**Kick-off: tracked beach cleaning robot with patrol camera**

A contractor that cleans and watches resort beaches wants to replace night crews who pick litter by hand. It needs a driverless, battery-powered tracked robot that collects litter from the sand, patrols with a camera, and can show and speak messages to visitors. We plan to build 60 a year.

**Work**
- Clean 3,000 m² an hour on a shallow pass of 25 mm, and reach litter 50 mm deep.
- Take cans and bottles up to 80 mm across. Keep everything over 12 mm in all directions and leave the sand on the beach.
- Hold 50 kg or 90 litres of litter. One person empties it and never lifts more than 25 kg at once.
- Travel between beaches with the cleaning gear at least 80 mm clear of the ground.
- Climb a 10° sand ramp fully loaded, and hold there without power.
- See all round, day and night, from at least 0.9 m up.

**Energy**
- Run five hours at a mean 1.8 kW.
- Recharge within six hours on the contractor's lithium chargers: 51.2 V nominal, 50 A.

**Limits**
- It rides on the contractor's trailer, whose bed is 2.4 m long and 1.7 m wide. Empty mass stays below 750 kg.
- Recovery gear hooks on at the rear: 2 t bow shackles with 16 mm pins.
- Expect salt spray, blown sand, rain and 40 °C shade.
- The public will walk up to it. Emergency stops to ISO 13850 must be in reach at all four corners.

**Money**
- Works cost below €45,000 each.
- No more than €25,000 for tooling in all.
- The contractor's own mechanics will service it with hand tools.

The designer's answer:

## What the sand does to the numbers

At the mass limit with full bins the robot weighs 800 kg, or 7.85 kN.

- **Ramp:** 7.85 × sin 10° = 1.36 kN, plus rolling drag at an assumed 0.15 of 1.16 kN. Together 2.5 kN.
- **Buried stone:** the tracks push until they slip. At a grip of 0.5 that is 3.9 kN on the blade.
- **Sand flow:** 3,000 m²/h at 25 mm is 21 litres a second.
- **Energy:** 5 h × 1.8 kW = 9 kWh.

The sand flow shapes the pickup. The 25 kg lifting limit shapes the litter store.

## Four choices that set the layout

| Question | Chosen | Alternative | Why it loses |
|---|---|---|---|
| Where to sieve | Slotted ramp first, then a sieve belt | Solid ramp, belt sieves everything | At 0.5 m/s and 750 mm width, 21 l/s lies 56 mm deep; the flights are 33 mm high |
| What to lift | Whole pickup, about the belt's upper shaft | Blade and rotor only | 130 mm of travel would open a gap at the belt's foot |
| Litter store | Three bins: 17 kg of litter + 5 kg of bin = 22 kg | Two bins | 25 + 5 = 30 kg |
| Shell | Folded aluminium sheet | Moulded panels | Moulds for a hood this size and its panels would use up the tooling money |

## From blade to bin

A 940 mm blade of 6 mm wear steel lifts the top layer. Four rubber combs, 124 mm in radius, sweep the litter up a 60° ramp. Rigid tines would jam on a stone; rubber fingers fold. The ramp has 8 mm slots, the belt's rods leave 15.9 − 6 = 9.9 mm, and the bins have 8 mm slots. A strip brush closes the step from ramp to belt. A vibration motor under the cradle shakes out what sand remains.

The narrowest place is between the combs' clamp screws and the blade: 131 − 38 = 93 mm.

## Drives: need against supply

| Axis | Need | Supply |
|---|---|---|
| Tracks | 2.5 kN on the ramp | 2 × 215 N m / 0.134 m = 3.2 kN; to be capped at 2.7 kN with the blade down, leaving it 0.2 kN |
| Track brakes | 1.4 kN | 2 × 15 N m × 36 / 0.134 m = 8.1 kN |
| Lift | 3.1 kN, fully up | 2 × 2.5 kN |
| Rotor | 35 fingers × 6 N (estimate) × 0.124 m = 26 N m | 32 N m |
| Belt | 30 kg of load on a 30 kg belt: (152 N of slope + 126 N of friction at 0.25) × 0.063 m = 18 N m | 40 N m |

The lift figure is an upper bound. It hangs the whole pickup, estimated at 150 kg, at the rotor, and adds 30 kg of sand at the blade. The rams' lever about the pivot is shortest at the top, 644 mm.

At 83 rpm, 14 teeth of 60 mm pitch give 1.17 m/s, or 4.2 km/h. The drive shaft sees 450 N m at peak. That is 53 MPa in its 35 mm end and 129 MPa on the wall of the keyway there. The notch about doubles the torsion, to 106 MPa; quenched and tempered 42CrMo4 bears about 300 MPa reversing.

## Where the lifting force goes

Two self-locking actuators hang from a portal and pull on a 25 mm cross rod. At 3 kN peak each, the rod bends over 155 mm: 465 N m / 1,534 mm³ = 303 MPa. Mild steel would yield, so it is chromed 42CrMo4. The portal beam reaches about 125 MPa in S235. Flat struts tie its posts back to the rails.

The pivots also take the stone. A stone at the blade's end puts its whole 3.9 kN on one pivot, and the slanting rams add about 1 kN there. A pivot post therefore sees 5 kN at 232 mm above the deck. In 60 × 40 × 3 tube that is 133 MPa.

## Materials and processes for 60 a year

No piece needs its own mould or press tool.

| Pieces | Material | Process and what it asks |
|---|---|---|
| Rails, beams, posts | S235 tube, 3 mm wall | Sawn, drilled, welded; rivet nuts, as the wall is too thin to tap |
| Decks, caps, lugs, struts | S235 plate | Laser cut, some tapped; flat outlines |
| Inner track plates | S355, 10 mm | Laser cut |
| Rollers | 6061-T6 | Turned, anodised |
| Rotor, bins, cradle, guard | Stainless 304 | Sawn, turned or laser cut and folded, welded |
| Blade | Wear steel, 450 HB | Laser cut, ground bevel |
| Combs | Natural rubber | Cut from 12 mm sheet |
| Runners, chain guides | Acetal | Cut, drilled |
| Body panels, hood | 5052-H32, 2.5 mm | Laser cut, folded; inside bends of 2.5 mm |

Tracks, gearmotors, actuators, bearings, sieve belt, batteries and the pan-tilt camera are bought complete.

## Keeping salt out of the electronics

The drivers could sit low in the nose, but spray and sand collect there. One sealed box stands high under the roof instead, on four rubber dampers. Two finned coolers under its floor carry the heat out. The two track drivers are sealed units and use the 8 mm steel decks as heat sinks.

Two 100 Ah packs lie above the tracks. Rear leads run forward on two shelves. Leads to the pickup hang free between it and the frame, so that it can swing. The hood's leads meet in its radio unit, and one lead from there ends in a plug inside the hatch.

Four stop buttons, a radio stop and the cover switches feed a two-channel safety relay. It drops both contactors, removes drive torque and sets the brakes. The ultrasonic sensors reach only the control board, so nothing safety-rated stops the robot for a person in its way: such a sensor has to be added before release.

## Building it and getting back in

1. Weld the frame; fit track plates, drives, rollers and tracks.
2. Fit the track drivers, cradle and smoothing bar.
3. Build the pickup on a bench and lower it onto its pivot posts.
4. Add the body frame, slide in the batteries, pin the actuators.
5. Mount the wired control box, then panels, bins, hatch and hood.

For service, two people draw the plug, open six latches and lift off the hood. To take out the rotor, one of its ends is swung out through a slot in the end plate. Jack screws tension the tracks from the side. Hex keys and spanners do all this; the wheels' pressed bearings need a puller, or whole wheels as spares.

## Check against the brief

| Target | Verdict |
|---|---|
| 2.4 × 1.7 m bed | Met: under 2.14 m with the pickup up, under 2.25 m with the rear flap folded up as well, 1.51 m over the rear bar's plugs |
| Under 750 kg | To be weighed: the pieces add up to about 675 kg |
| 3,000 m²/h at 25 mm | Travel met: 0.94 m × 4,200 m/h = 3,950 m²/h before overlap; sieving to be tested |
| 50 mm deep | Reach met: the blade goes down to 100 mm; digging force to be tested |
| 80 mm items | Throat met: 93 mm; feeding past the folded fingers to be tested |
| Keep over 12 mm | Sieve openings met: 9.9 mm at most; losses at the brush and the belt's ends to be tested |
| 50 kg, 90 litres | Capacity met: 51 kg, about 100 litres up to the sloping rims; even filling to be tested |
| 25 kg per lift | Met by estimate if the bins fill evenly: 22 kg. One brimful at 50 kg per 90 litres weighs 24 kg, and wet litter more, so the bins need a fill limit |
| 80 mm clear | Met on hard ground: 92 mm under the pickup's end plates. Missed on sand, where the tread bars sink in: 92 − 14 = 78 mm; the lift needs more travel, and so more room under the front panels. The rear smoothing flap is soft rubber and hangs 8 mm above the ground, so for travel it is folded up by hand and buttoned onto four studs on the smoothing bar, 248 mm up. Its slots hang 24 mm above the ground, which leaves the fold at (248 + 24) / 2 = 136 mm, less 6 mm of rubber |
| 10° ramp, held unpowered | Met by calculation; soft-sand drag to be tested |
| Five hours | Capacity met with new packs: 10.2 kWh for 9. Mean draw not shown: by the figures above, cleaning takes 1.04 (tracks) + 0.54 (rotor) + 0.14 (belt) = 1.72 kW before blade, losses and electronics; the share of patrol or larger packs must be worked out, and the draw tested |
| Six-hour charge | Met: 200 Ah / 50 A = 4 h, plus the final taper |
| Camera | Met: 1.02 m, all-round pan, infrared lamp |
| Messages | Fitted: LED display, two 20 W speakers; reading in sun and hearing over surf to be tested |
| Rear shackles | Fit met: two eyes with 26 mm holes; the strap is led under the smoothing flap, which folds up. Side pull on the cross tube's 3 mm wall to be tested |
| Stops at four corners | Height met until the tracks sink by more than 20 mm: all four buttons stand at 620 mm, and ISO 13850 advises at least 0.6 m. The tread bars alone sink 14 mm into sand, which leaves 606 mm. On the tail the beam would hold the rear pair down to 610 mm, or 596 mm in sand, so they sit round on the sides. Deeper ruts take the buttons below 0.6 m; sinking and stop circuit to be tested |
| Salt, sand, 40 °C | To be tested: an estimated 120 W over two 0.3 K/W coolers adds 18 K |
| Cost and tooling | Not costed; folded shell, laser-cut plate and bought drives serve it. Open until bought units and welding fixture are priced |

Weak spots, all still open:

- **Ground pressure** is 23 to 25 kPa with full bins, over 2 × 180 × 870 mm. Soft dry sand may rut. Wider tracks would help but scrub more in turns. The sinking test must settle their width and the stop buttons' height.
- **Deep passes** must go slower. The ramp's slots total only 0.0275 m², so even 21 l/s would need 0.76 m/s through them if the belt took none. The speed of such passes has to come from the sieving test.
- **Hard ground:** the tracks can push 6.7 kN at peak there and overload the rams, so the blade must be up. Even the 3.9 kN stone loads them with about 6 kN: 3.9 × 611 / 719 = 3.3 kN from the push and 2.7 kN of weight, sand included. That is over their 5 kN rating and right at their 6 kN peak; holding it is to be tested. One ram alone may not hold the raised pickup, 3.1 kN against its 3 kN peak: it takes stronger rams or a prop. With the blade down the track drivers must cap the tracks' pull at (5 − 2.7) × 719 / 611 = 2.7 kN, and down a 10° slope, which the radio unit's inertial unit reads and where the robot's weight pushes too, at 2.7 − 1.4 = 1.3 kN. That cap isn't in the model yet. How evenly the rams share a stone at the blade's end is to be tested. The shock of a hit at speed comes on top and is to be tested.
- **Full lift** isn't safe yet: it leaves only about 7 mm between the pickup and the front panels, where a hand can be crushed. A pressure-sensitive edge on the panels must stop and reverse the lift; it needs more room than that, so the panels' lower edge has to go up. How far, and how the edge is wired to reverse the lift, has to be worked out before release; the model has neither the edge nor the room for it.

design.py (build123d, millimetres) builds the pieces and their assembly, and ends with product, the parts list, where each made piece names the folder of its shop programs. Part 1 of 5:

FILE: design.py
"""Tracked beach cleaning robot: x across, y toward the tail, z up; y = 0 is the nose panel."""

from contextlib import contextmanager
from functools import cache
from math import asin, atan2, cos, degrees, dist, pi, radians, sin, sqrt, tan

from build123d import *


SIDES = (-1, 1)
X, Y, Z = Vector(1, 0, 0), Vector(0, 1, 0), Vector(0, 0, 1)
PITCH = {3: 0.5, 4: 0.7, 5: 0.8, 6: 1, 8: 1.25, 10: 1.5, 12: 1.75}  # ISO 261
CLEAR = {3: 3.4, 4: 4.5, 5: 5.5, 6: 6.6, 8: 9, 10: 11, 12: 13.5}  # ISO 273
RIVET_NUT, CLINCH = {6: 9, 8: 11}, {4: 5.4, 5: 6.4}  # their holes: no thread is cut in a tube's wall or in thin sheet
# Every machine screw without a lock nut has a locking patch (DIN 267-28).
# Every ball bearing is sealed on both sides, and is drawn as two plain rings

# Shell
SKIN = 2.5
HALF, NOSE, SWEEP, LENGTH = 650, 318, 95, 1785
SILL, CREASE, TUCK = 354, 400, 41
BROW, SHOULDER, ROOF = 607, 690, 825
ROOF_HALF, ROOF_END = 590, 750
ROOF_START = (ROOF - BROW) * SWEEP / (SHOULDER - BROW)
RIM, SEAM, LEDGE, SEAL, TAPE = 20, 3, 30, 4.5, 1
SEAL_IN, SEAL_WIDTH, RIM_SEAT, HOOD_SWITCH_Y, GROUND_SENSOR_Y, RADIO_DOWN = 2 * SKIN, 8, 15, 300, 215, 185
NOSE_TOP, SIDE_TOP = BROW - RIM - SEAM, SHOULDER - RIM - SEAM
DOOR_Y, DOOR_GAP, TAIL_Y, TAIL_Z = 730, 2, 1600, 455
WINDOW, WINDOW_UP = (534, 104), 161
LAMP_ALONG, PORT_ALONG, STOP_ALONG = 170, 47, 306
LAMP_Z, STOP_Z, BUTTON_Z, BUTTON_PITCH = 496, 620, 498, 100
LAMP_PCD, SPEAKER_PCD, SPEAKER_Y = 149, 96, 430
BUTTON_HOLE = 22.3  # IEC 60947-5-1
LATCH_Y, KEEPER_Z, KEEPER_SPAN = (520, 866, 1500), 677, 7
LATCH_LOW = (603, 636, 636)
CONE, PUCK, MUSHROOM, GRIP, GRIP_BOLTS = (447, 390), (-175, 335), (300, 345), (330, 680), (32, 16)
PILOT_UP, MOUNT_SCREW_X = 32, 300
SILL_SCREW_X, TOP_SCREW_X = 586, 631
WING_SILL_Y, WING_TOP_Y = (425, 477), (170, 430, 690)
DOOR_SILL_Y, DOOR_TOP_Y = (1045, 1410, 1570), (775, 1240, 1700)
TAIL_SCREW_X, NOSE_BOLT_Y, NOSE_BOLT_Z = (-380, 0, 380), 21, (425, 565)
HATCH_HALF, HATCH_Z, HINGE_X, HINGE_SPAN = 470, (285, 600), 280, 18
TAIL_SONAR, TAIL_SUPPLY, LOCK, PULL_Z = (565, 505), (530, 585), (410, 400), 330
TAIL_STOP = (1705, 620)  # y and z on the flank, in front of the tail beam and under the top rail

# Frame
WALL, DECK, PLATE, INNER_PLATE, LUG = 3, 8, 6, 10, 8
RAIL_X, RAIL, RAIL_Y = 470, (40, 100), (400, 1779.5)
TUBE, LIGHT_TUBE = (40, 60), 25
RAIL_TOP = SILL - DECK
CROSS_TOP = RAIL_TOP - RAIL[1]
CROSS_Y, CROSS_HALF, CROSS_Z, TOW_X = (880, 1200, 1700), 492, CROSS_TOP - TUBE[1] / 2, 400
DECK_X = (RAIL_X - RAIL[0] / 2, 600)
PAD, PAD_BOLTS = 12, [(y, z) for y in (-36, 36) for z in (-33, 37)]
POST_Y, FOOT, FOOT_SCREW_X = (RAIL_Y[0] + TUBE[1] / 2, RAIL_Y[1] - TUBE[1] / 2), 10, (508, 540)
STRUT_TOP, STRUT_SCREW_Y, RAIL_Z = 590, (905, 945), RAIL_TOP - RAIL[1] / 2
SHELF_X, SHELF_Y, TIE_TAB_Y, TIE_HOLE, SWITCH_AT = 528, (1060, 1640), (1250, 1494), 24, (-428, 540)
DRIVER_AT, DRIVER, EAR, MOTOR_LEAD, TIE_D, VENT = (510, 1460), (150, 100, 42), 8, 20, 26, 12
FRAME_TOP = SIDE_TOP - SKIN
SHELF_Z = FRAME_TOP - WALL - 1
TOP_RAIL_Y, BEARER_Y = 130, 812
BEAM_HALF = TOP_SCREW_X - LIGHT_TUBE / 2
BATTERY_Y, BATTERY_EAR, BATTERY_SCREW_X = 750, 273, (510, 550)
BAR_Y, BAR_HALF, BAR_Z, FLAP_HALF, FLAP_SCREWS, FLAP_SEAT = 1900, 750, 248, 640, 7, 24

# Tracks: 180 x 60 x 43 links
TRACK_X, TRACK_WIDTH, LINK, TEETH, LINKS = 592, 180, 60, 14, 43
TRACK_IN, TRACK_BACK, AXLE_Z = 126, 146, 160
IDLER_Y = 540
SPROCKET_Y = IDLER_Y + (LINKS - TEETH) * LINK / 2
BAY = 78  # from the track's middle to each side plate
AXLE_HALF = BAY - 0.3  # an axle ends inside its collars, so that the side plates clamp these
ROLLER_D, ROLLER_HALF, IDLER_HALF, SEAT, COLLAR_D = 120, 62, 52, 27, 32
ROLLERS = [(y, AXLE_Z - TRACK_IN + ROLLER_D / 2) for y in (750, 895, 1040, 1185)] + [(1015, AXLE_Z + TRACK_IN - ROLLER_D / 2)]
DISC, TAKE_UP, SLACKEN, JACK_OFF, JACK_Y = 20, 20, 40, 11, 604
DRIVE_PCD, DRIVE_FLANGE, HUB_PCD = 145, 22, 86
DRIVE_X = TRACK_X - BAY - INNER_PLATE - DRIVE_FLANGE
HUB_NOSE, HUB_FACE, SHAFT_END = 66, TRACK_X - DISC / 2 - DRIVE_X, 130  # from the gearmotor's face

# Pickup, in its working position: the blade's edge is 25 deep in the sand
ROTOR, ROTOR_R, ROTOR_TUBE = (20, 107), 125, 40
END_X, SIDE_X, SIDE_PLATE = 471, 420, 5
GUARD, GUARD_R, GUARD_T, GUARD_SCREWS, GUARD_SCREW_X = ((-132, 130), (-51, 246), (35, 246), (82, 222), (145, 222)), 80, 2, (18, 52, 86), 458
SKIRT_Z, ROD, ROD_D, ACTUATOR_X, STALK_X, ANCHOR_X, ANCHOR_EYE = 101, (160, 251), 25, 245, -75, 35, 62
FRONT_BAR, ROTOR_SLOT = (9, 34), 225
CHAIN_PITCH, CHAIN_TEETH, CHAIN_SLOPE, CHAIN_X = 12.7, 18, 29, -527  # ISO 606 08B
CHAIN_LINKS, CHAIN_TAKE_UP = 62, 8
CHAIN_SPAN, NOSE_R, COVER_R, COVER_DEPTH, COVER_OVER, CHEEK_SLOPE = (CHAIN_LINKS - CHAIN_TEETH) * CHAIN_PITCH / 2, 85, 52, 72, 12, 36
BELT_PITCH, BELT_ROLLER, BELT_TEETH, BELT_LINKS, BELT_SLOPE, BELT_X = 15.875, 10.16, 25, 144, 31, 390  # ISO 606 10B
BELT_SPAN, BELT_FOOT, FLIGHTS, FLIGHT, FLIGHT_HALF = (BELT_LINKS - BELT_TEETH) * BELT_PITCH / 2, (303, 100), 16, 33, 375
GUIDE, GUIDE_ALONG, GUIDE_OFFS, GUIDE_SCREWS = (40, 20), (110, 835), (46, -81), (180, 470, 760)
GUIDE_HOLE, GUIDE_SINK = 8, (14, 10)
BLADE_TIP, BLADE_SLOPE, BLADE, BLADE_BEVEL = (57, -25), 33, (85, 6), 28  # in the sand
BLADE_SCREW_X, BLADE_SCREW_UP = [160 * k - 400 for k in range(6)], 62
RAMP_SLOPE, RAMP, RAMP_WING, BRUSH_SCREW_X = 60, (112, 4), 36, [170 * k - 340 for k in range(5)]
COMB_HALF, COMB_SCREW_X, COMB_T, TINE, TINE_PITCH, TINES = 440, [130 * k - 390 for k in range(7)], 12, 14, 24, 35
UCF205, UCFL206, GEARBOX_PCD, GEARBOX_WIDTH = 70, 117, 85, 90  # bolt square, centres and circle
TRUNNION_PCD, ADAPTER_PCD, TRUNNION_END, ADAPTER = 94, 45, 75, 10
BLOCK_X, BLOCK_DROP, BLOCK_BOLT, CAP = 467.5, 50, 60, 12
LIFT_PIN, LIFT_RANGE, LUG_GAP, ACTUATOR_EYE = (345, 644), (-5, 5.7), 32, 30.6
WORKING = 1.5  # the robot stands on a hard floor, so its pickup is lifted by this angle out of the working position

# Bin and shaker
BIN_PITCH, BIN_HALF, BIN_LEAN, BIN_Y, BIN_HEIGHT, BIN_FRONT, BIN_T, BIN_OUT = 272, 123, 12, (1125, 1740), 220, 172, 1.2, 420
MOUNT_X, MOUNT, STUD, CRADLE_T, CRADLE_WALL, SHAKER_FOOT, SHAKER_BOLTS = 380, 20, 18, 3, 45, 62, (52, 32)
CRADLE_Z = CROSS_TOP + MOUNT
SHAKER = (1585, CRADLE_Z - RAIL[0] - SHAKER_FOOT)

# Control box
DAMPER, BOX_T, BOX_HALF, BOX_Y, BOX_HEIGHT, BOX_LIP, DAMPER_X = 15, 3, 400, (408, 834), 110, 24, 370
BOX_Z = FRAME_TOP + DAMPER
CHASSIS_T, CHASSIS_Z, FLANGE, GASKET, LID_GAP = 6, BOX_Z + BOX_T, 6, 3, 2
BOX_FLOOR, ENTRY_Z, ENTRY_X, ENTRY_Y, ENTRY_PITCH, ENTRY_BOLT, GLANDS = CHASSIS_Z + CHASSIS_T, BOX_Z + 84, 150, 640, 21, 135, 12
COOLER_AT, COOLER, COOLER_BOLTS, FAN = (250, 560), (160, 150, 40), (72, 45), (120, 25)
BOARD, BOARD_HOLES, BOARD_AT, STANDOFF = (130, 90), (120, 80), (0, 490), 12
BOARD_SOCKETS = {"supply": (56, 18), "right lamp": (-56, -12), "left lamp": (56, -12), "right speaker": (-48, 38), "left speaker": (48, 38),
                 "right rear sonar": (-36, 38), "left rear sonar": (36, 38), "right front sonar": (-42, -38), "left front sonar": (42, -38),
                 "pickup bus": (-24, 38), "computer bus": (-12, 38), "right track bus": (0, 38), "left track bus": (12, 38), "lift bus": (24, 38),
                 "power button": (-27, -38), "right mode button": (-12, -38), "relay state": (12, -38), "left mode button": (27, -38)}

# Camera head
MAST_Y, PAN, MAST_PLATE, MAST_PADS, MAST_T = 375, -4, (300, 220), (125, 85), 5
BASE_Z, NECK_Z, TILT_Z, HEAD_TOP = ROOF + DAMPER + MAST_T, 920, 1020, 1095
BASE_D, BASE_PCD, NECK, HEAD_HALF, HEAD_DEPTH = 156, 120, 30, 80, 150
POD_X, POD_D, POD_Y, BEZEL_PCD, LENS_D, LAMP_D = 131, 96, (-118, 115), 88, 46, 68


# ---------------------------------------------------------------- places and features

def at(point, z=Z, x=None):
    """A place whose z axis points along z."""
    return Plane(origin=point, z_dir=z, x_dir=x or (Y if abs(Vector(z).normalized().X) > 0.9 else X - Vector(z).normalized() * Vector(z).normalized().X)).location


def across(x, point=(0, 0), way=1):
    """A place on the cross axis through point (y, z); its own z runs along way * X."""
    return at((x, *point), X * way)


def step(point, angle, along, off=0):
    """The point that lies along and beside a line of that slope."""
    c, s = cos(radians(angle)), sin(radians(angle))
    return point[0] + along * c - off * s, point[1] + along * s + off * c


def ring(pcd, count, start=0, centre=(0, 0)):
    return [step(centre, start + 360 * k / count, pcd / 2) for k in range(count)]


def corners(a, b, centre=(0, 0)):
    return [(centre[0] + i * a, centre[1] + j * b) for i in SIDES for j in SIDES]


def outline(points, mode=Mode.ADD):
    """A polygon in the open sketch; a third number rounds that corner."""
    with BuildSketch(mode=Mode.PRIVATE) as shape:
        area = sum(a[0] * b[1] - a[1] * b[0] for a, b in zip(points, [*points[1:], points[0]]))
        Polygon(*[p[:2] for p in (points if area > 0 else points[::-1])], align=None)
        for p in points:
            if len(p) > 2:
                fillet(shape.vertices().sort_by_distance((*p[:2], 0))[0], p[2])
    add(shape.sketch, mode=mode)


def circles(points, d, mode=Mode.SUBTRACT):
    with Locations(*points):
        Circle(d / 2, mode=mode)


def turned(profile, mode=Mode.ADD, place=Location()):
    """Revolves (r, z) points about z; a third number chamfers that corner."""
    points = []
    for k, p in enumerate(profile):
        here, ends = Vector(*p[:2]), (profile[k - 1], profile[(k + 1) % len(profile)])
        points += [here + (Vector(*q[:2]) - here).normalized() * p[2] for q in ends] if len(p) > 2 else [here]
    with BuildSketch(Plane(place * Plane.XZ.location), mode=Mode.PRIVATE) as section:
        outline([(p.X, p.Y) for p in points])
    revolve(section.sketch, Axis.Z.located(place), mode=mode)


def rod(places, d, length, mode=Mode.ADD):
    """Cylinders that rise from each place."""
    with Locations(*places):
        Cylinder(d / 2, length, align=(Align.CENTER, Align.CENTER, Align.MIN), mode=mode)


def block(low, high, mode=Mode.ADD):
    with Locations(tuple(min(a, b) for a, b in zip(low, high))):
        Box(*[abs(b - a) for a, b in zip(low, high)], align=Align.MIN, mode=mode)


def drill(places, d, depth):
    """Holes that go down from each place."""
    with Locations(*places):
        Cylinder(d / 2, depth, align=(Align.CENTER, Align.CENTER, Align.MAX), mode=Mode.SUBTRACT)


def tap_blind(places, d, depth):
    """Blind tapped holes: the thread, three pitches of core hole and the drill's point."""
    core, end = (d - PITCH[d]) / 2, depth + 3 * PITCH[d]
    for place in places:
        turned([(0, 0), (d / 2, 0), (d / 2, -depth), (core, -depth), (core, -end), (0, -end - 0.6 * core)], Mode.SUBTRACT, place)


def keyway(place, width, length, depth):
    """A closed keyway (DIN 6885 A) below the place, along its x."""
    with BuildSketch(Plane(place), mode=Mode.PRIVATE) as slot:
        SlotOverall(length, width)
    extrude(slot.sketch, -depth, mode=Mode.SUBTRACT)


def tube(width, height, length):
    """Rectangular hollow section along z, about its middle."""
    with BuildSketch(mode=Mode.PRIVATE) as section:
        RectangleRounded(width, height, WALL + 1)
        RectangleRounded(width - 2 * WALL, height - 2 * WALL, 1, mode=Mode.SUBTRACT)
    extrude(section.sketch, length / 2, both=True)


def loop(span, radius, count, teeth):
    """The links round two wheels at x = 0 and x = -span, from the top of the first; each one's y points outward."""
    places = []
    for k in range(count):
        half, link = divmod(k, count / 2)
        wrapped = min(link, teeth / 2)
        places.append(Pos(-span * half, 0) * Rot(0, 0, -360 * wrapped / teeth - 180 * half) * Pos((link - wrapped) * 2 * span / (count - teeth), radius))
    return places


def normal(face):
    return sum((a.cross(b) for a, b in zip(face, face[1:] + face[:1])), Vector()).normalized()


def facet(points, out):
    """A flat face of a folded piece, by its sharp outside corners; out is the side that shows."""
    points = [Vector(p) for p in points]
    return points if normal(points).dot(Vector(out)) > 0 else points[::-1]


def lip(a, b, reach, out, trim=(0, 0)):
    """A flange on the edge a-b, shortened at its two ends by trim."""
    a, b = Vector(a), Vector(b)
    way = (b - a).normalized()
    a, b = a + way * trim[0], b - way * trim[1]
    return facet([a, b, b + reach, a + reach], out)


def shared(face, k, other):
    """The edge of other that lies along edge k of face, if there is one."""
    a, b = face[k], face[(k + 1) % len(face)]
    way = (b - a).normalized()
    for j, (p, q) in enumerate(zip(other, other[1:] + other[:1])):
        ends = sorted((v - a).dot(way) for v in (p, q))
        if max((v - a).cross(way).length for v in (p, q)) < 1e-4 and min(ends[1], (b - a).length) - max(ends[0], 0) > 1:
            return j


def fold(faces, t, rolled=None, beside=(), gap=0.3):
    """Sheet metal behind the faces. Each is bent from the first one that it meets; its other edges, and those along the faces beside, are weld seams.
    Bends have an inside radius of t; rolled is the radius of the first, where that is rolled."""
    radii, normals = [t, rolled or t] + [t] * len(faces), [normal(f) for f in [*faces, *beside]]
    back, bends = [[0] * len(f) for f in faces], {}
    for i, face in enumerate(faces):
        for k in range(len(face)):
            for n, other in enumerate([*faces, *beside]):
                if n != i and (j := shared(face, k, other)) is not None:
                    way = (face[(k + 1) % len(face)] - face[k]).normalized()
                    angle = atan2(normals[i].cross(normals[n]).dot(way), normals[i].dot(normals[n]))
                    first = min(m for m in range(len(faces)) for e in range(len(faces[max(i, n)])) if m != max(i, n) and shared(faces[max(i, n)], e, faces[m]) is not None) if n < len(faces) else None
                    bent = first == min(i, n)
                    back[i][k] = (radii[max(i, n)] + t * (angle > 0)) * tan(abs(angle) / 2) if bent else t * tan(abs(angle) / 2) + (0.3 if n < len(faces) else gap)
                    if bent and i < n:
                        bends[i, k, n, j] = way, angle
    flats = []
    for face, n, setback in zip(faces, normals, back):
        inward = [n.cross(b - a).normalized() for a, b in zip(face, face[1:] + face[:1])]
        flats.append([])
        for k, p in enumerate(face):
            u, v, c = inward[k - 1], inward[k], inward[k - 1].dot(inward[k])
            flats[-1].append(p + (u * (setback[k - 1] - c * setback[k]) + v * (setback[k] - c * setback[k - 1])) / (1 - c * c))
    solids = [Solid.extrude(Face(Wire.make_polygon(flat)), n * -t) for flat, n in zip(flats, normals)]
    for (i, k, n, j), (way, angle) in bends.items():
        start, ends = flats[i][k], []
        for m, e in ((i, k), (n, j)):
            relief = [t * any((m, (e + d) % len(faces[m])) in (b[:2], b[2:]) for b in bends) for d in SIDES]
            p, q = ((flats[m][(e + d) % len(faces[m])] - start).dot(way) for d in (0, 1))
            ends.append((p + relief[0], q - relief[1]) if p < q else (q + relief[1], p - relief[0]))
        a, b, deep = start + way * max(e[0] for e in ends), start + way * min(e[1] for e in ends), normals[i] * -t
        axis = Axis(start + normals[i] * (-radii[n] - t if angle > 0 else radii[n]), way if angle > 0 else -way)
        solids.append(Solid.revolve(Face(Wire.make_polygon([a, b, b + deep, a + deep])), degrees(abs(angle)), axis))
    add(solids[0].fuse(*solids[1:], tol=1e-5))


def hem(face, k, t, inward, trim=8):
    """An open hem on edge k of a folded face."""
    a, b, n = face[k], face[(k + 1) % len(face)], normal(face)
    way = (b - a).normalized()
    with BuildSketch(Plane(a + way * trim, -n, -way) if inward else Plane(a + way * trim - n * t, n, way), mode=Mode.PRIVATE) as section:
        with Locations((2 * t, 0)):
            Circle(2 * t)
            Circle(t, mode=Mode.SUBTRACT)
            Rectangle(4 * t, 2 * t, align=(Align.CENTER, Align.MAX), mode=Mode.SUBTRACT)
        outline([(3 * t, 0), (4 * t, 0), (4 * t, -6 * t), (3 * t, -6 * t)])
    extrude(section.sketch, (b - a).length - 2 * trim, dir=way)


def profile(points, half):
    """The faces of a section (y, z) that runs from x = -half to half; its outside is to the left of its run."""
    return [facet([(-half, *a), (half, *a), (half, *b), (-half, *b)], (0, a[1] - b[1], b[0] - a[0])) for a, b in zip(points, points[1:])]


def female(places, d, depth, pitch=None):
    """The tapped holes of a bought unit."""
    return [{"male": False, "d": d, "pitch": pitch or PITCH[d], "from": p.position, "to": (p * Pos(0, 0, -depth)).position} for p in places]


def male(d, pitch, length):
    return [{"male": True, "d": d, "pitch": pitch, "from": [0, 0, 0], "to": [0, 0, -length]}]


# ---------------------------------------------------------------- standard parts

@cache
def make_cap_screw(d, length):
    """ISO 4762."""
    head, key = {3: (5.5, 2.5), 4: (7, 3), 5: (8.5, 4), 6: (10, 5), 8: (13, 6), 10: (16, 8), 12: (18, 10)}[d]
    with BuildPart() as screw:
        turned([(0, -length), (d / 2, -length, 0.5), (d / 2, 0), (head / 2, 0), (head / 2, d, d / 10), (0, d)])
        with BuildSketch(Plane.XY.offset(d)):
            RegularPolygon(key / 2, 6, major_radius=False)
        extrude(amount=-0.55 * d, mode=Mode.SUBTRACT)
    return screw.part


@cache
def make_button_screw(d, length):
    """ISO 7380."""
    head, key = {3: (5.7, 2), 4: (7.6, 2.5), 5: (9.5, 3), 6: (10.5, 4), 8: (14, 5)}[d]
    with BuildPart() as screw:
        turned([(0, -length), (d / 2, -length, 0.5), (d / 2, 0), (head / 2, 0), (head / 2, 0.08 * d), (0.45 * head, 0.22 * d), (0.2 * head + 0.3, 0.55 * d), (0, 0.55 * d)])
        with BuildSketch(Plane.XY.offset(0.55 * d)):
            RegularPolygon(key / 2, 6, major_radius=False)
        extrude(amount=-0.33 * d, mode=Mode.SUBTRACT)
    return screw.part


@cache
def make_flush_screw(d, length):
    """ISO 10642."""
    with BuildPart() as screw:
        turned([(0, -length), (d / 2, -length, 0.5), (d / 2, -0.62 * d), (1.12 * d, 0), (0, 0)])
        with BuildSketch():
            RegularPolygon(d / 3, 6, major_radius=False)
        extrude(amount=-0.45 * d, mode=Mode.SUBTRACT)
    return screw.part


@cache
def make_set_screw(d, length):
    """ISO 4026."""
    with BuildPart() as screw:
        turned([(0, -length), (d / 2, -length, 0.5), (d / 2, 0), (0, 0)])
        with BuildSketch():
            RegularPolygon(d / 4, 6, major_radius=False)
        extrude(amount=-0.4 * length, mode=Mode.SUBTRACT)
    return screw.part


@cache
def make_nut(d):
    """ISO 7040."""
    flats, high, top = {4: (7, 3.2, 5), 5: (8, 4.7, 6.2), 6: (10, 5.2, 7), 10: (16, 8.4, 11.4), 12: (18, 10.8, 14.4)}[d]
    with BuildPart() as nut:
        with BuildSketch():
            RegularPolygon(flats / 2, 6, major_radius=False)
        extrude(amount=high)
        rod([(0, 0, 0)], 0.9 * flats, top)
        rod([(0, 0, 0)], d, top, Mode.SUBTRACT)
    return nut.part


@cache
def make_thin_nut():
    """ISO 4035 M10."""
    with BuildPart() as nut:
        with BuildSketch():
            RegularPolygon(8, 6, major_radius=False)
            Circle(5, mode=Mode.SUBTRACT)
        extrude(amount=5)
    return nut.part


@cache
def make_rivet_nut(d):
    """Knurled, as set: a flush head at z = 0 and a bulge behind the wall."""
    r = RIVET_NUT[d] / 2
    with BuildPart() as nut:
        turned([(d / 2 + 0.5, 0), (r, 0), (r, -WALL), (r + 1.5, -WALL), (r + 1.5, -5), (r, -5), (r, -d - 8), (d / 2, -d - 8), (d / 2, -5), (d / 2 + 0.5, -5)])
    return nut.part


@cache
def make_clinch_nut(d):
    body = {4: 7.9, 5: 8.7}[d]
    with BuildPart() as nut:
        turned([(d / 2, -0.9), (CLINCH[d] / 2, -0.9), (CLINCH[d] / 2, 0), (body / 2, 0), (body / 2, 2), (d / 2, 2)])
    return nut.part


@cache
def make_tube_plug(width, height):  # its ribs are drawn as one plain skirt
    with BuildPart() as plug:
        with BuildSketch():
            RectangleRounded(width, height, WALL + 1)
        extrude(amount=4)
        with BuildSketch():
            RectangleRounded(width - 2 * WALL, height - 2 * WALL, 1)
            Rectangle(width - 2 * WALL - 4, height - 2 * WALL - 4, mode=Mode.SUBTRACT)
        extrude(amount=-11)
    return plug.part


@cache
def make_panel_nut(d):
    """The thin lock nut of a fitting with a thread of that diameter."""
    with BuildPart() as nut:
        with BuildSketch():
            RegularPolygon(d / 2 + 3, 6 if d < 30 else 12, major_radius=False)
            Circle(d / 2, mode=Mode.SUBTRACT)
        extrude(amount=5)
    return nut.part


@cache
def make_ring(bore, outside, width):
    """A bearing ring, seal, washer or insert."""
    with BuildPart() as piece:
        turned([(bore / 2, 0), (outside / 2, 0), (outside / 2, width), (bore / 2, width)])
    return piece.part


@cache
def make_pin(d, length):
    with BuildPart() as pin:
        turned([(0, -length / 2), (d / 2, -length / 2, 0.6), (d / 2, length / 2, 0.6), (0, length / 2)])
    return pin.part


@cache
def make_key(width, height, length):
    """DIN 6885 A."""
    with BuildPart() as key:
        with BuildSketch():
            SlotOverall(length, width)
        extrude(amount=height)
    return key.part


@cache
def make_mount(d, height, thread, stud):
    """A rubber mount with a stud below and a tapped hole above."""
    with BuildPart() as mount:
        turned([(0, -stud), (thread / 2, -stud, 0.5), (thread / 2, 0), (d / 2, 0), (d / 2, 2), (d / 2 - 1, height / 2), (d / 2, height - 2), (d / 2, height), (0, height)])
        drill([(0, 0, height)], thread, 8)
    return mount.part


@cache
def make_hole_plug(d):  # its ribs, 0.6 over the hole, are drawn as one plain skirt
    with BuildPart() as plug:
        turned([(0, 0), (d / 2 - 1.5, 0), (d / 2 - 1.5, -6), (d / 2 + 0.3, -6, 0.5), (d / 2 + 0.3, 0), (d / 2 + 2, 0), (d / 2 + 2, 1.5, 0.8), (0, 1.5)])
    return plug.part


@cache
def make_circlip():
    """DIN 472, 80 x 2.5, as it sits in its groove."""
    with BuildPart() as clip:
        with BuildSketch():
            Circle(83.5 / 2)
            Circle(36, mode=Mode.SUBTRACT)
            outline([(0, 0), (45, -8), (45, 8)], Mode.SUBTRACT)
            circles([step((0, 0), s * 16, 38.2) for s in SIDES], 2.5)
        extrude(amount=2.5)
    return clip.part


@cache
def make_tapping_screw():
    with BuildPart() as screw:
        turned([(0, -13), (0.3, -13), (1.45, -10.7), (1.45, 0), (2.75, 0), (2.75, 2.4, 0.9), (0, 2.4)])
        for turn in (0, 90):
            with Locations(Pos(0, 0, 2.4) * Rot(0, 0, turn)):
                Box(3, 0.7, 2.4, mode=Mode.SUBTRACT)
    return screw.part


# ---------------------------------------------------------------- frame and body frame

PIVOT = step(BELT_FOOT, BELT_SLOPE, BELT_SPAN)
CAP_TOP = PIVOT[1] - BLOCK_DROP
RAIL_END = RAIL_Y[1] - WALL
RAIL_MID = (RAIL_Y[0] + RAIL_END) / 2
TAB_REACH = DECK_X[0] + SWITCH_AT[0]
DRIVER_SCREWS = [(DRIVER_AT[0], DRIVER_AT[1] + s * (DRIVER[0] / 2 + EAR)) for s in SIDES]
BATTERY_SCREWS = [(x, BATTERY_Y + s * BATTERY_EAR) for x in BATTERY_SCREW_X for s in SIDES]
FOOT_SCREWS = [(x, y) for x in FOOT_SCREW_X for y in POST_Y]
ARM_Y = (CROSS_Y[2] + TUBE[0] / 2, BAR_Y + TUBE[1] / 2 - 5)
FLAP_SCREW_X = [(2 * k / (FLAP_SCREWS - 1) - 1) * (FLAP_HALF - 25) for k in range(FLAP_SCREWS)]
BAR_SCREW_X = [s * RAIL_X + k * 15 for s in SIDES for k in SIDES]


@cache
def make_rail():
    """Along z, which points to the nose; the strut is screwed to its -x wall."""
    with BuildPart() as rail:
        tube(*RAIL, RAIL_END - RAIL_Y[0])
        drill([at((-RAIL[0] / 2, 0, RAIL_MID - y), -X) for y in STRUT_SCREW_Y], RIVET_NUT[8], WALL)
    return rail.part


@cache
def make_cross_tube():
    """Along z; y is up. The cradle's rubber mounts stand on the two rear ones."""
    with BuildPart() as piece:
        tube(*TUBE, 2 * CROSS_HALF)
        drill([at((0, TUBE[1] / 2, s * MOUNT_X), Y) for s in SIDES], RIVET_NUT[6], WALL)
    return piece.part


@cache
def make_track_pad():
    with BuildPart() as pad:
        with BuildSketch():
            with Locations((0, 2)):
                RectangleRounded(104, 104, 8)
            circles(PAD_BOLTS, 10)
            Circle(7, mode=Mode.SUBTRACT)
        extrude(amount=PAD / 2, both=True)
    return pad.part


@cache
def make_tow_eye():
    """Takes a 2 t shackle, to tow, winch or lash the robot; it stands on x = 0."""
    with BuildPart() as eye:
        with BuildSketch():
            outline([(0, -26), (45, -50, 20), (95, -50, 28), (95, 10, 28), (0, 26)])
            circles([(65, -20)], 26)
        extrude(amount=PAD / 2, both=True)
    return eye.part


@cache
def make_deck():
    """Carries a battery, the body frame's feet and the panels' lower flanges, and takes up a track driver's heat."""
    with BuildPart() as deck:
        with BuildSketch():
            outline([(DECK_X[0], RAIL_Y[0]), (DECK_X[1], RAIL_Y[0], 6), (DECK_X[1], TAIL_Y, 6), (FOOT_SCREW_X[1] + 20, TAIL_Y + 60), (FOOT_SCREW_X[1] + 20, RAIL_Y[1], 6), (DECK_X[0], RAIL_Y[1])])
            circles(BATTERY_SCREWS + FOOT_SCREWS, 8)
            circles([(SILL_SCREW_X, y) for y in WING_SILL_Y + DOOR_SILL_Y], 6)
            circles(DRIVER_SCREWS, 4)
        extrude(amount=DECK / 2, both=True)
    return deck.part


@cache
def make_pivot_post():
    with BuildPart() as post:
        tube(*TUBE, CAP_TOP - CAP - SILL)
    return post.part


@cache
def make_pivot_cap():
    with BuildPart() as cap:
        with BuildSketch():
            RectangleRounded(TUBE[0] + 10, 2 * BLOCK_BOLT + 32, 6)
            circles([(BLOCK_X - RAIL_X, s * BLOCK_BOLT) for s in SIDES], 10)
            Circle(7, mode=Mode.SUBTRACT)
        extrude(amount=CAP / 2, both=True)
    return cap.part


@cache
def make_bar_arm():
    with BuildPart() as arm:
        tube(*TUBE[::-1], ARM_Y[1] - ARM_Y[0])
        drill([at((s * 15, TUBE[0] / 2, sum(ARM_Y) / 2 - BAR_Y), Y) for s in SIDES], RIVET_NUT[6], WALL)
    return arm.part


@cache
def make_smoothing_bar():
    """Along z; x points to the tail. Its screws go in through plugged holes in the top wall, and it drains at both ends."""
    with BuildPart() as bar:
        tube(*TUBE[::-1], 2 * BAR_HALF)
        drill([at((0, TUBE[0] / 2, z), Y) for z in BAR_SCREW_X], VENT, WALL)
        drill([at((0, -TUBE[0] / 2, z), -Y) for z in BAR_SCREW_X + [s * (BAR_HALF - 25) for s in SIDES]], CLEAR[6], WALL)
        drill([at((TUBE[1] / 2, 0, z), X) for z in FLAP_SCREW_X], RIVET_NUT[6], WALL)
    return bar.part


@cache
def make_flap():
    with BuildPart() as flap:
        with BuildSketch():
            outline([(-FLAP_HALF, 15), (FLAP_HALF, 15), (FLAP_HALF, 8 - BAR_Z, 30), (-FLAP_HALF, 8 - BAR_Z, 30)])
            circles([(x, 0) for x in FLAP_SCREW_X], 7)
            # Keyholes: for travel the lower edge is folded up and buttoned onto the studs
            circles([(x, FLAP_SEAT + 15 - BAR_Z) for x in FLAP_SCREW_X[::2]], 20)
            with Locations(*[(x, FLAP_SEAT + 7.5 - BAR_Z) for x in FLAP_SCREW_X[::2]]):
                SlotCenterToCenter(15, 10, 90, mode=Mode.SUBTRACT)
        extrude(amount=6)
    return flap.part


@cache
def make_flap_stud():
    """Holds the flap's lower edge behind its collar for travel."""
    with BuildPart() as stud:
        turned([(3.3, 0), (5, 0), (5, 6.5), (9, 6.5), (9, 8, 0.5), (3.3, 8)])
    return stud.part


@cache
def make_flap_strip():
    with BuildPart() as strip:
        with BuildSketch():
            RectangleRounded(2 * FLAP_HALF, 30, 4)
            circles([(x, 0) for x in FLAP_SCREW_X], CLEAR[6])
        extrude(amount=3)
    return strip.part


@cache
def make_post():
    with BuildPart() as post:
        tube(*TUBE, FRAME_TOP - TUBE[0] - SILL - FOOT)
    return post.part


@cache
def make_post_foot():
    with BuildPart() as foot:
        with BuildSketch():
            outline([(-TUBE[0] / 2 - 4, -TUBE[1] / 2, 3), (88, -TUBE[1] / 2, 6), (88, TUBE[1] / 2, 6), (-TUBE[0] / 2 - 4, TUBE[1] / 2, 3)])
            circles([(x - RAIL_X, 0) for x in FOOT_SCREW_X], CLEAR[8])
            Circle(6, mode=Mode.SUBTRACT)
        extrude(amount=FOOT / 2, both=True)
    return foot.part


@cache
def make_portal_beam():
    with BuildPart() as beam:
        tube(*TUBE[::-1], 2 * BEAM_HALF)
        drill([at((0, TUBE[0] / 2, s * DAMPER_X), Y) for s in SIDES], RIVET_NUT[6], WALL)
    return beam.part


TAIL_SCREW_Y = LENGTH - HALF + TOP_SCREW_X


@cache
def make_tail_beam():
    with BuildPart() as beam:
        tube(*TUBE[::-1], 2 * BEAM_HALF)
        drill([at((TAIL_SCREW_Y - POST_Y[1], TUBE[0] / 2, x), Y) for x in TAIL_SCREW_X], RIVET_NUT[6], WALL)
    return beam.part


@cache
def make_box_bearer():
    with BuildPart() as bearer:
        tube(LIGHT_TUBE, LIGHT_TUBE, 2 * BEAM_HALF)
        drill([at((0, LIGHT_TUBE / 2, s * DAMPER_X), Y) for s in SIDES], RIVET_NUT[6], WALL)
    return bearer.part


@cache
def make_top_rail():
    """Along z, which points to the nose."""
    with BuildPart() as rail:
        tube(LIGHT_TUBE, LIGHT_TUBE, RAIL_END - TOP_RAIL_Y)
        drill([at((0, LIGHT_TUBE / 2, (RAIL_END + TOP_RAIL_Y) / 2 - y), Y) for y in WING_TOP_Y + DOOR_TOP_Y], RIVET_NUT[6], WALL)
    return rail.part


@cache
def make_lift_lug():
    with BuildPart() as lug:
        with BuildSketch():
            outline([(-20, -19.5, 19), (RAIL_Y[0] - LIFT_PIN[0], -19.5), (RAIL_Y[0] - LIFT_PIN[0], 19.5), (-20, 19.5, 19)])
            Circle(12.2 / 2, mode=Mode.SUBTRACT)
        extrude(amount=LUG / 2, both=True)
    return lug.part


@cache
def make_strut():
    """Ties a front post back to the rail against the actuators' pull."""
    front, back = STRUT_SCREW_Y[0] - 22, STRUT_SCREW_Y[1] + 18
    with BuildPart() as strut:
        with BuildSketch():
            outline([(POST_Y[0] - 22, STRUT_TOP + 25, 5), (POST_Y[0] + 12, STRUT_TOP + 25, 20), (front + 24, RAIL_Z + 18, 20), (back, RAIL_Z + 18, 8), (back, RAIL_Z - 18, 8), (front + 10, RAIL_Z - 18, 20), (POST_Y[0] - 22, STRUT_TOP + 3, 5)])
            circles([(y, RAIL_Z) for y in STRUT_SCREW_Y], CLEAR[8])
        extrude(amount=LUG / 2, both=True)
    return strut.part


@cache
def make_shelf():
    """The rear leads lie on it and are tied through its slots; a driver reaches the flank's screws by the holes."""
    with BuildPart() as shelf:
        with BuildSketch():
            outline([(SHELF_X, SHELF_Y[0], 10), (BEAM_HALF, SHELF_Y[0]), (BEAM_HALF, SHELF_Y[1]), (SHELF_X, SHELF_Y[1], 10)])
            circles([(SILL_SCREW_X, y) for y in DOOR_SILL_Y[1:]], 14)
            with Locations(((SHELF_X + BEAM_HALF) / 2, sum(SHELF_Y) / 2)):
                with GridLocations(32, 170, 3, 4):
                    SlotOverall(14, 6, 90, mode=Mode.SUBTRACT)
        extrude(amount=SKIN / 2, both=True)
    return shelf.part


@cache
def make_tie_tab():
    """A motor's lead is laid in by the slot, in a split grommet."""
    with BuildPart() as tab:
        with BuildSketch():
            outline([(0, -20), (0, 20), (-43, 20, 4), (-43, -20, 6)])
            circles([(-TIE_HOLE, 0)], TIE_D)
            with Locations((-TIE_HOLE, 20)):
                Rectangle(MOTOR_LEAD, 40, mode=Mode.SUBTRACT)
        extrude(amount=WALL / 2, both=True)
    return tab.part


@cache
def make_switch_tab():
    with BuildPart() as tab:
        with BuildSketch():
            outline([(TAB_REACH, -18), (TAB_REACH, 18), (-17, 18, 8), (-17, -18, 8)])
            Circle(18.4 / 2, mode=Mode.SUBTRACT)
        extrude(amount=-SKIN)
    return tab.part


@cache
def make_lock_keeper():
    with BuildPart() as keeper:
        with BuildSketch():
            outline([(0, -20), (0, 20), (-20, 20, 5), (-20, -20, 5)])
        extrude(amount=WALL)
    return keeper.part


# ---------------------------------------------------------------- tracks

@cache
def make_track():
    """Endless rubber track about the sprocket's axis, with cross bars, drive windows and two rows of guide lugs."""
    span, cord = SPROCKET_Y - IDLER_Y, TEETH * LINK / (2 * pi)
    stations = loop(span, cord, 2 * LINKS, 2 * TEETH)
    with BuildPart() as track:
        with BuildSketch():
            with Locations((-span / 2, 0)):
                SlotCenterToCenter(span, 2 * TRACK_BACK)
                SlotCenterToCenter(span, 2 * TRACK_IN, mode=Mode.SUBTRACT)
        extrude(amount=TRACK_WIDTH / 2, both=True)
        with BuildSketch(mode=Mode.PRIVATE) as bar:
            outline([(-15, TRACK_BACK - cord - 2), (15, TRACK_BACK - cord - 2), (10, AXLE_Z - cord), (-10, AXLE_Z - cord)])
        with BuildSketch(mode=Mode.PRIVATE) as guide:
            outline([(-13, TRACK_IN - cord + 2), (13, TRACK_IN - cord + 2), (6, TRACK_IN - cord - 20), (-6, TRACK_IN - cord - 20)])
        tread = extrude(bar.sketch, TRACK_WIDTH / 2, both=True, mode=Mode.PRIVATE)
        lug = extrude(guide.sketch, 7, both=True, mode=Mode.PRIVATE)
        add([p * tread for p in stations[1::2]] + [p * Pos(0, 0, s * (DISC / 2 + 10)) * lug for p in stations[1::2] for s in SIDES])
        with Locations(*stations[::2]):
            Box(28, 30, DISC + 4, mode=Mode.SUBTRACT)
    return track.part


def axle_holes():
    """The rollers' holes, the idler's slot, and the window for the jack screw's key and spanner."""
    circles(ROLLERS, CLEAR[12])
    with Locations((JACK_Y + 62, AXLE_Z)):
        SlotOverall(100, 56, mode=Mode.SUBTRACT)
    with Locations((IDLER_Y + (SLACKEN - TAKE_UP) / 2, AXLE_Z)):
        SlotCenterToCenter(SLACKEN + TAKE_UP, CLEAR[12], mode=Mode.SUBTRACT)


@cache
def make_inner_plate():
    with BuildPart() as plate:
        with BuildSketch():
            outline([(IDLER_Y - 70, 70, 60), (SPROCKET_Y + 100, 60, 90), (SPROCKET_Y + 100, 275, 90), (700, 275, 100), (IDLER_Y - 70, 230, 60)])
            axle_holes()
            circles([(y + a, CROSS_Z + b) for y in CROSS_Y[:2] for a, b in PAD_BOLTS] + ring(DRIVE_PCD, 4, 0, (SPROCKET_Y, AXLE_Z)), CLEAR[10])
            circles([(SPROCKET_Y, AXLE_Z)], 105.8)
        extrude(amount=INNER_PLATE / 2, both=True)
    return plate.part


@cache
def make_outer_plate():
    """Its three round holes take the hooks of lashing straps."""
    with BuildPart() as plate:
        with BuildSketch():
            outline([(IDLER_Y - 90, 62, 70), (1260, 62, 30), (1260, 200, 40), (1090, 262, 80), (690, 262, 100), (IDLER_Y - 90, 240, 70)])
            axle_holes()
            circles([(822, 185), (935, 185), (1112, 175)], 56)
        extrude(amount=PLATE / 2, both=True)
    return plate.part


@cache
def make_jack_lug():
    """Stands on y = 0; the jack screw runs along z."""
    with BuildPart() as lug:
        with BuildSketch():
            outline([(-20, 0), (20, 0), (14, 22, 5), (-14, 22, 5)])
            circles([(0, JACK_OFF)], 10)
        extrude(amount=PAD / 2, both=True)
    return lug.part


def bearing_seats(half, d=51.965):
    """The bore of a wheel for two 6205 bearings and their lip seals, P7, from +z to -z. The bearings are C4: the seat takes 0.02 of their 0.023 to 0.041 of play."""
    return [(d / 2, half, 0.8), (d / 2, SEAT), (22, SEAT), (22, -SEAT), (d / 2, -SEAT), (d / 2, -half, 0.8)]


@cache
def make_roller():
    """Straddles the guide lugs."""
    r, waist = ROLLER_D / 2, ROLLER_D / 2 - 23
    with BuildPart() as roller:
        turned([(r, -ROLLER_HALF, 2), (r, -30), (waist, -30), (waist, 30), (r, 30), (r, ROLLER_HALF, 2), *bearing_seats(ROLLER_HALF)])
    return roller.part


@cache
def make_idler_hub():
    """Passes between the jack lugs and their screws."""
    with BuildPart() as hub:
        turned([(34.9, -IDLER_HALF, 1), (34.9, DISC / 2), (39, DISC / 2), (39, IDLER_HALF, 1), *bearing_seats(IDLER_HALF)])
    return hub.part


@cache
def make_idler_disc():
    with BuildPart() as disc:
        with BuildSketch():
            Circle(TRACK_IN)
            Circle(35, mode=Mode.SUBTRACT)
            circles(ring(156, 6), 50)
        extrude(amount=DISC / 2, both=True)
    return disc.part


@cache
def make_axle():
    with BuildPart() as axle:
        half = [(0, AXLE_HALF), (12.505, AXLE_HALF, 1), (12.505, SEAT), (15, SEAT, 0.5)]
        turned(half + [(p[0], -p[1], *p[2:]) for p in half[::-1]])
        tap_blind([at((0, 0, s * AXLE_HALF), Z * s) for s in SIDES], 12, 25)
    return axle.part


@cache
def make_axle_collar():
    """Clamps a bearing's inner ring, and the wheel's lip seal runs on it; on the idler the jack screw bears on it."""
    with BuildPart() as collar:
        turned([(12.55, 0, 0.5), (COLLAR_D / 2, 0, 0.5), (COLLAR_D / 2, BAY - SEAT - 15, 0.8), (12.55, BAY - SEAT - 15, 0.5)])
    return collar.part


@cache
def make_drive_housing():
    """From the gearmotor's face outward: two 6208 seats, the groove for the outer one's circlip (DIN 472), and the lip seal's seat."""
    with BuildPart() as housing:
        turned([(55.02, 0, 0.5), (85, 0, 1), (85, DRIVE_FLANGE, 1), (52.5, DRIVE_FLANGE), (52.5, HUB_NOSE + 13, 1), (39.99, HUB_NOSE + 13, 1),
                (39.99, HUB_NOSE + 2.65), (41.75, HUB_NOSE + 2.65), (41.75, HUB_NOSE), (39.99, HUB_NOSE), (39.99, HUB_NOSE - 18), (36, HUB_NOSE - 18), (36, 22), (39.99, 22), (39.99, 4, 0.5), (55.02, 4)])
        drill([(*p, DRIVE_FLANGE) for p in ring(DRIVE_PCD, 4)], 10, DRIVE_FLANGE)
        drill([(*p, DRIVE_FLANGE) for p in ring(DRIVE_PCD, 4, 45)], 8, DRIVE_FLANGE)
    return housing.part


DRIVE_KEYS = ((at((17.5, 0, -28), X, Z), 10, 50, 5), (at((20, 0, 99), X, Z), 12, 50, 5))


@cache
def make_drive_shaft():
    with BuildPart() as shaft:
        turned([(0, -58), (17.48, -58, 1), (17.48, 3), (20.005, 3, 0.5), (20.005, 22), (24, 22, 0.5), (24, HUB_NOSE - 18, 0.5), (20.005, HUB_NOSE - 18), (20.005, HUB_NOSE - 0.5), (19.97, HUB_NOSE), (19.97, SHAFT_END - 1, 1), (0, SHAFT_END - 1)])
        tap_blind([Pos(0, 0, SHAFT_END - 1)], 12, 24)
        for key in DRIVE_KEYS:
            keyway(*key)
    return shaft.part


@cache
def make_sprocket_hub():
    """Its nose runs in the lip seal and clamps the outer bearing."""
    with BuildPart() as hub:
        turned([(20.02, HUB_NOSE, 0.8), (25, HUB_NOSE, 1), (25, HUB_FACE - 14), (54, HUB_FACE - 14, 1), (54, HUB_FACE, 1), (31.6, HUB_FACE), (31.6, SHAFT_END, 1), (20.02, SHAFT_END, 0.8)])
        block((0, -6, HUB_NOSE), (23.3, 6, SHAFT_END), Mode.SUBTRACT)
        drill([(*p, HUB_FACE) for p in ring(HUB_PCD, 4, 45)], 10, 14)
    return hub.part


@cache
def make_sprocket():
    """Its teeth push sand out through the track's windows."""
    with BuildPart() as sprocket:
        with BuildSketch() as teeth:
            Circle(TRACK_IN)
            with PolarLocations(0, TEETH, 90):
                outline([(TRACK_IN - 3, -13), (TRACK_BACK - 3, -6, 4), (TRACK_BACK - 3, 6, 4), (TRACK_IN - 3, 13)])
            fillet([v for v in teeth.vertices() if abs(Vector(v).length - TRACK_IN) < 0.01 and abs(v.Y) > 0.01], 1.5)
            Circle(32, mode=Mode.SUBTRACT)
            circles(ring(HUB_PCD, 4, 45), CLEAR[10])
            circles(ring(170, 7, 90), 44)
        extrude(amount=DISC / 2, both=True)
    return sprocket.part


@cache
def make_end_washer():
    with BuildPart() as washer:
        with BuildSketch():
            Circle(28)
            Circle(CLEAR[12] / 2, mode=Mode.SUBTRACT)
        extrude(amount=PLATE)
    return washer.part


@cache
def make_track_motor():
    """Reducer, servo motor, brake and encoder behind a 130 flange with a 110 spigot; the lever frees the brake for towing."""
    with BuildPart() as case:
        turned([(0, -390), (50, -390, 4), (50, -345), (62, -345, 4), (62, -150), (58, -150), (58, -138), (62, -138), (62, -12), (55, -12), (55, 4, 0.5), (36, 4), (36, 2), (28.05, 2), (28.05, -60), (0, -60)])
        with BuildSketch():
            RectangleRounded(130, 130, 12)
            Circle(40, mode=Mode.SUBTRACT)
            circles(ring(DRIVE_PCD, 4, 45), CLEAR[8])
        extrude(amount=-12)
        rod([at((0, 0, -310), -X)], 40, 88)
        rod([at((0, 0, -368), X)], 10, 75)
    return case.part


@cache
def make_hollow_output(bore, outside, length, key, key_depth, depth=None):
    """A reducer's keyed hollow shaft, from z = 0 down; blind if it has a depth."""
    end = [(bore / 2, -depth), (0, -depth), (0, -length)] if depth else [(bore / 2, -length, 0.5)]
    with BuildPart() as output:
        turned([*end, (outside / 2, -length), (outside / 2, 0), (bore / 2, 0, 0.5)])
        block((0, -key / 2, -(depth or length)), (bore / 2 + key_depth, key / 2, 0), Mode.SUBTRACT)
    return output.part


# ---------------------------------------------------------------- pickup

def on_belt(along, off=0):
    return step(BELT_FOOT, BELT_SLOPE, along, off)


def on_chain(along, off=0):
    return step(ROTOR, CHAIN_SLOPE, along, off)


def slanted(x, point, angle):
    """A place whose x runs across, whose y climbs at that angle and whose z looks up from the slope."""
    return Pos(x, *point) * Rot(angle, 0, 0)


ROTOR_MOTOR = on_chain(CHAIN_SPAN)
GUARD_SLOPE = degrees(atan2(GUARD[1][1] - GUARD[0][1], GUARD[1][0] - GUARD[0][0]))
GUARD_HOLES = [slanted(s * GUARD_SCREW_X, step(GUARD[0], GUARD_SLOPE, k), GUARD_SLOPE) for s in SIDES for k in GUARD_SCREWS]
UNDER_GUARD = slanted(0, GUARD[0], GUARD_SLOPE) * Pos(0, 0, -GUARD_T)
COVER_SCREWS = [(ROTOR[0] - 68, ROTOR[1]), on_chain(110), on_chain(210)]
ROTOR_BEARING_TURN = ROTOR_SLOT - 90  # its two bolts lie to either side of the end plate's slot
FOOT_BOLTS = [on_belt(*p) for p in corners(UCF205 / 2, UCF205 / 2)]
WEB_Y, WEB_ANGLE, WEB_TOP, TIE_AT, BRACES, BELT_JACK = 155, 35, 216, (190, 185), (300, 700), 85
RAMP_FOOT = step(BLADE_TIP, BLADE_SLOPE, BLADE[0] + 1, RAMP[1] * cos(radians(RAMP_SLOPE - BLADE_SLOPE)) - BLADE[1])
CREST = step(RAMP_FOOT, RAMP_SLOPE, RAMP[0])
ON_RAMP = slanted(0, RAMP_FOOT, RAMP_SLOPE)
BRUSH_SCREWS = [(x, RAMP[0] - 14) for x in BRUSH_SCREW_X]
WEB_START = WEB_Y - (END_X - SIDE_X) / tan(radians(WEB_ANGLE))

@cache
def make_side_plate():
    with BuildPart() as plate:
        with BuildSketch():
            outline([(*on_belt(BELT_SPAN + 88, -92), 85), (*on_belt(BELT_SPAN + 88, 100), 85), on_belt(90, 100), (ROD[0] + 60, WEB_TOP), (ROD[0] + 28, ROD[1] + 30, 25), (ROD[0] - 28, ROD[1] + 30, 25),
                     (ROD[0] - 28, ROD[1] - 11, 20), (WEB_Y, WEB_TOP), (WEB_Y, 45, 5), (*on_belt(-50, -92), 60)])
            with Locations(ROTOR_MOTOR):
                SlotCenterToCenter(2 * CHAIN_TAKE_UP, 114, CHAIN_SLOPE, mode=Mode.SUBTRACT)
            with Locations(*FOOT_BOLTS):
                SlotCenterToCenter(16, CLEAR[10], BELT_SLOPE, mode=Mode.SUBTRACT)
            with Locations(BELT_FOOT):
                SlotCenterToCenter(16, 28, BELT_SLOPE, mode=Mode.SUBTRACT)
            circles([PIVOT], 66.3)
            circles(ring(TRUNNION_PCD, 4, 45, PIVOT), CLEAR[8])
            circles([ROD], ROD_D + 1)
            circles([on_belt(k) for k in BRACES], VENT)
            circles([on_belt(k, off) for k in GUIDE_SCREWS for off in GUIDE_OFFS], CLEAR[6])
        extrude(amount=SIDE_PLATE / 2, both=True)
    return plate.part


@cache
def make_chain_guide():
    """Carries an edge chain of the belt's loaded run or of its return run; y is measured from the foot shaft. Its screws' heads are sunk, so that the flights pass."""
    with BuildPart() as guide:
        with BuildSketch():
            with Locations((0, sum(GUIDE_ALONG) / 2)):
                Rectangle(GUIDE[0], GUIDE_ALONG[1] - GUIDE_ALONG[0])
        extrude(amount=GUIDE[1] / 2, both=True)
        mouths = [at((GUIDE[0] / 2, k, 0), X) for k in GUIDE_SCREWS]
        drill(mouths, GUIDE_HOLE, GUIDE[0])
        drill(mouths, *GUIDE_SINK)
    return guide.part


def case_outline(grow=0, mode=Mode.ADD):
    """The chain case from the side, grown all round."""
    circles([ROTOR], 2 * (NOSE_R + grow), mode)
    with Locations(on_chain((CHAIN_SPAN + COVER_OVER) / 2)):
        SlotCenterToCenter(CHAIN_SPAN + COVER_OVER, 2 * (COVER_R + grow), CHAIN_SLOPE, mode=mode)


@cache
def make_end_plate(motor):
    """The robot's right one is the back of the chain case and carries the gearmotor, whose slots tension the chain; the rotor swings in by the other's slot.
    The hollow in the top edge clears the wing when the pickup is up."""
    top, reach = ROD[1] + 30, CHAIN_SPAN + COVER_OVER + 60
    arm = [(210, top, 30), (*on_chain(reach, 60), 58), (*on_chain(reach, -60), 58), (*on_chain(129, -60), 30)] if motor else [(215, top, 25), (215, 145, 20), (162, 112, 30)]
    with BuildPart() as plate:
        with BuildSketch():
            outline([(-145, 115, 30), (-54, 250, 80), (60, 250, 40), (110, 226, 10), (ROD[0] - 28, 226, 8), (ROD[0] - 28, top, 25), *arm, (162, 12, 10), (98, -29, 10), (40, 22, 30), (-95, 36, 70)])
            if motor:
                case_outline(5)
                circles([ROTOR_MOTOR], 52)
                with Locations(*ring(GEARBOX_PCD, 4, 0, ROTOR_MOTOR)):
                    SlotCenterToCenter(2 * CHAIN_TAKE_UP, CLEAR[8], CHAIN_SLOPE, mode=Mode.SUBTRACT)
                circles(COVER_SCREWS, 6)
            else:
                outline([step(ROTOR, ROTOR_SLOT, along, s * 18) for s, along in ((-1, 0), (1, 0), (1, 150), (-1, 150))], Mode.SUBTRACT)
                circles([ROD], ROD_D + 1)
            circles([ROTOR], 36)
            circles(ring(UCFL206, 2, ROTOR_BEARING_TURN, ROTOR), CLEAR[10])
        extrude(amount=PLATE / 2, both=True)
    return plate.part


@cache
def make_brace():
    with BuildPart() as brace:
        tube(*TUBE[::-1], 2 * SIDE_X)
    return brace.part


@cache
def make_front_bar():
    """Backs the guard's lower edge from inside, so that the mouth stays open below it."""
    with BuildPart() as bar:
        with BuildSketch():
            with Locations((0, sum(FRONT_BAR) / 2)):
                Rectangle(2 * END_X, FRONT_BAR[1] - FRONT_BAR[0])
            circles([(s * GUARD_SCREW_X, GUARD_SCREWS[0]) for s in SIDES], 6)
        extrude(amount=-LUG)
    return bar.part


@cache
def make_plate_tie():
    with BuildPart() as tie:
        with BuildSketch():
            Rectangle(END_X - SIDE_X - SIDE_PLATE, 80)
        extrude(amount=LUG / 2, both=True)
    return tie.part


@cache
def make_web():
    """Stands aslant on blade and ramp, and leads the edge of the cut inward, past the belt's chain to its flights."""
    def on_web(y, z):
        return (y - WEB_START) / cos(radians(WEB_ANGLE)), z
    toe, end = BLADE_TIP[1] + 1 + (WEB_START - BLADE_TIP[0]) * tan(radians(BLADE_SLOPE)), CREST[0] + 22
    with BuildPart() as web:
        with BuildSketch():
            outline([(0, toe), on_web(*step(RAMP_FOOT, RAMP_SLOPE, 8)), on_web(*step(CREST, RAMP_SLOPE, 6)), on_web(end, CREST[1] + 5), (*on_web(end, WEB_TOP), 10), (0, WEB_TOP)])
        extrude(amount=RAMP[1] / 2, both=True)
    return web.part


@cache
def make_ramp():
    """A grate from the blade's heel up round the rotor: sand passes its slots, and the combs sweep the litter over its crest."""
    length, t = RAMP
    with BuildPart() as ramp:
        with BuildSketch():
            half = [(END_X, 0), (END_X, RAMP_WING), (SIDE_X, RAMP_WING), (SIDE_X, length)]
            outline(half + [(-x, y) for x, y in half[::-1]])
            with Locations((0, 46)):
                with GridLocations(16, 1, 49, 1):
                    SlotOverall(72, 8, 90, mode=Mode.SUBTRACT)
            circles(BRUSH_SCREWS, CLEAR[5])
        extrude(amount=-t)
    return ramp.part


@cache
def make_brush():
    """Shuts the gap from the ramp's crest to the belt's rods; the flights comb up through it and take what lies on it."""
    root, aim = (RAMP[0] + 1, -RAMP[1]), degrees(atan2(BELT_FOOT[1] - CREST[1], BELT_FOOT[0] - CREST[0])) - RAMP_SLOPE
    with BuildPart() as brush:
        with BuildSketch(Plane.YZ):
            outline([(RAMP[0] - 26, root[1]), root, step(root, aim, 7), step(root, aim, 7, -6), (RAMP[0] - 5, root[1] - 2), (RAMP[0] - 26, root[1] - 2)])
            # The bristles are drawn as one plain strip
            outline([step(root, aim, along, off) for along, off in ((6, -1), (46, -1), (46, -5), (6, -5))])
        extrude(amount=FLIGHT_HALF + 5, both=True)
        drill([(*p, root[1]) for p in BRUSH_SCREWS], CLEAR[5], 2)
    return brush.part


@cache
def make_skirt():
    """An edge clip with a soft lip, which holds back thrown sand and folds under a can or bottle."""
    def on_edge(along, off):
        return step(GUARD[0], GUARD_SLOPE, along, off)
    with BuildPart() as skirt:
        with BuildSketch(Plane.YZ):
            outline([on_edge(8, 2), (*on_edge(-2, 2), 2), (*on_edge(-2, -GUARD_T - 2), 2), on_edge(8, -GUARD_T - 2)])
            outline([(GUARD[0][0] + y, z) for y, z in ((-1, GUARD[0][1]), (2, GUARD[0][1]), (2, SKIRT_Z), (0, SKIRT_Z))])
            outline([on_edge(0, 0), on_edge(9, 0), on_edge(9, -GUARD_T), on_edge(0, -GUARD_T)], Mode.SUBTRACT)
        extrude(amount=END_X - 1, both=True)
    return skirt.part


@cache
def make_guard_tab():
    with BuildPart() as tab:
        with BuildSketch():
            with Locations((0, FRONT_BAR[1])):
                Rectangle(2 * (END_X - GUARD_SCREW_X), GUARD_SCREWS[2] + 11 - FRONT_BAR[1], align=(Align.CENTER, Align.MIN))
            circles([(0, k) for k in GUARD_SCREWS[1:]], 6)
        extrude(amount=-PLATE)
    return tab.part


@cache
def make_guard():
    """Its tail runs on under the lift rod, and turns what the combs throw onto the belt."""
    with BuildPart() as guard:
        fold(profile(GUARD, END_X - 0.5), GUARD_T, GUARD_R)
        drill(GUARD_HOLES, CLEAR[6], GUARD_T)
        for s in SIDES:
            block((s * (END_X - 21), 10, GUARD[2][1]), (s * END_X, GUARD[-1][0], GUARD[-1][1] - GUARD_T), Mode.SUBTRACT)
    return guard.part


@cache
def make_blade_carrier():
    """The blade is screwed on it, and the ramp stands on its rear edge."""
    with BuildPart() as carrier:
        with BuildSketch():
            with Locations((0, -22)):
                Rectangle(2 * END_X, 54, align=(Align.CENTER, Align.MIN))
            circles([(x, 0) for x in BLADE_SCREW_X], 6)
        extrude(amount=-15)
    return carrier.part
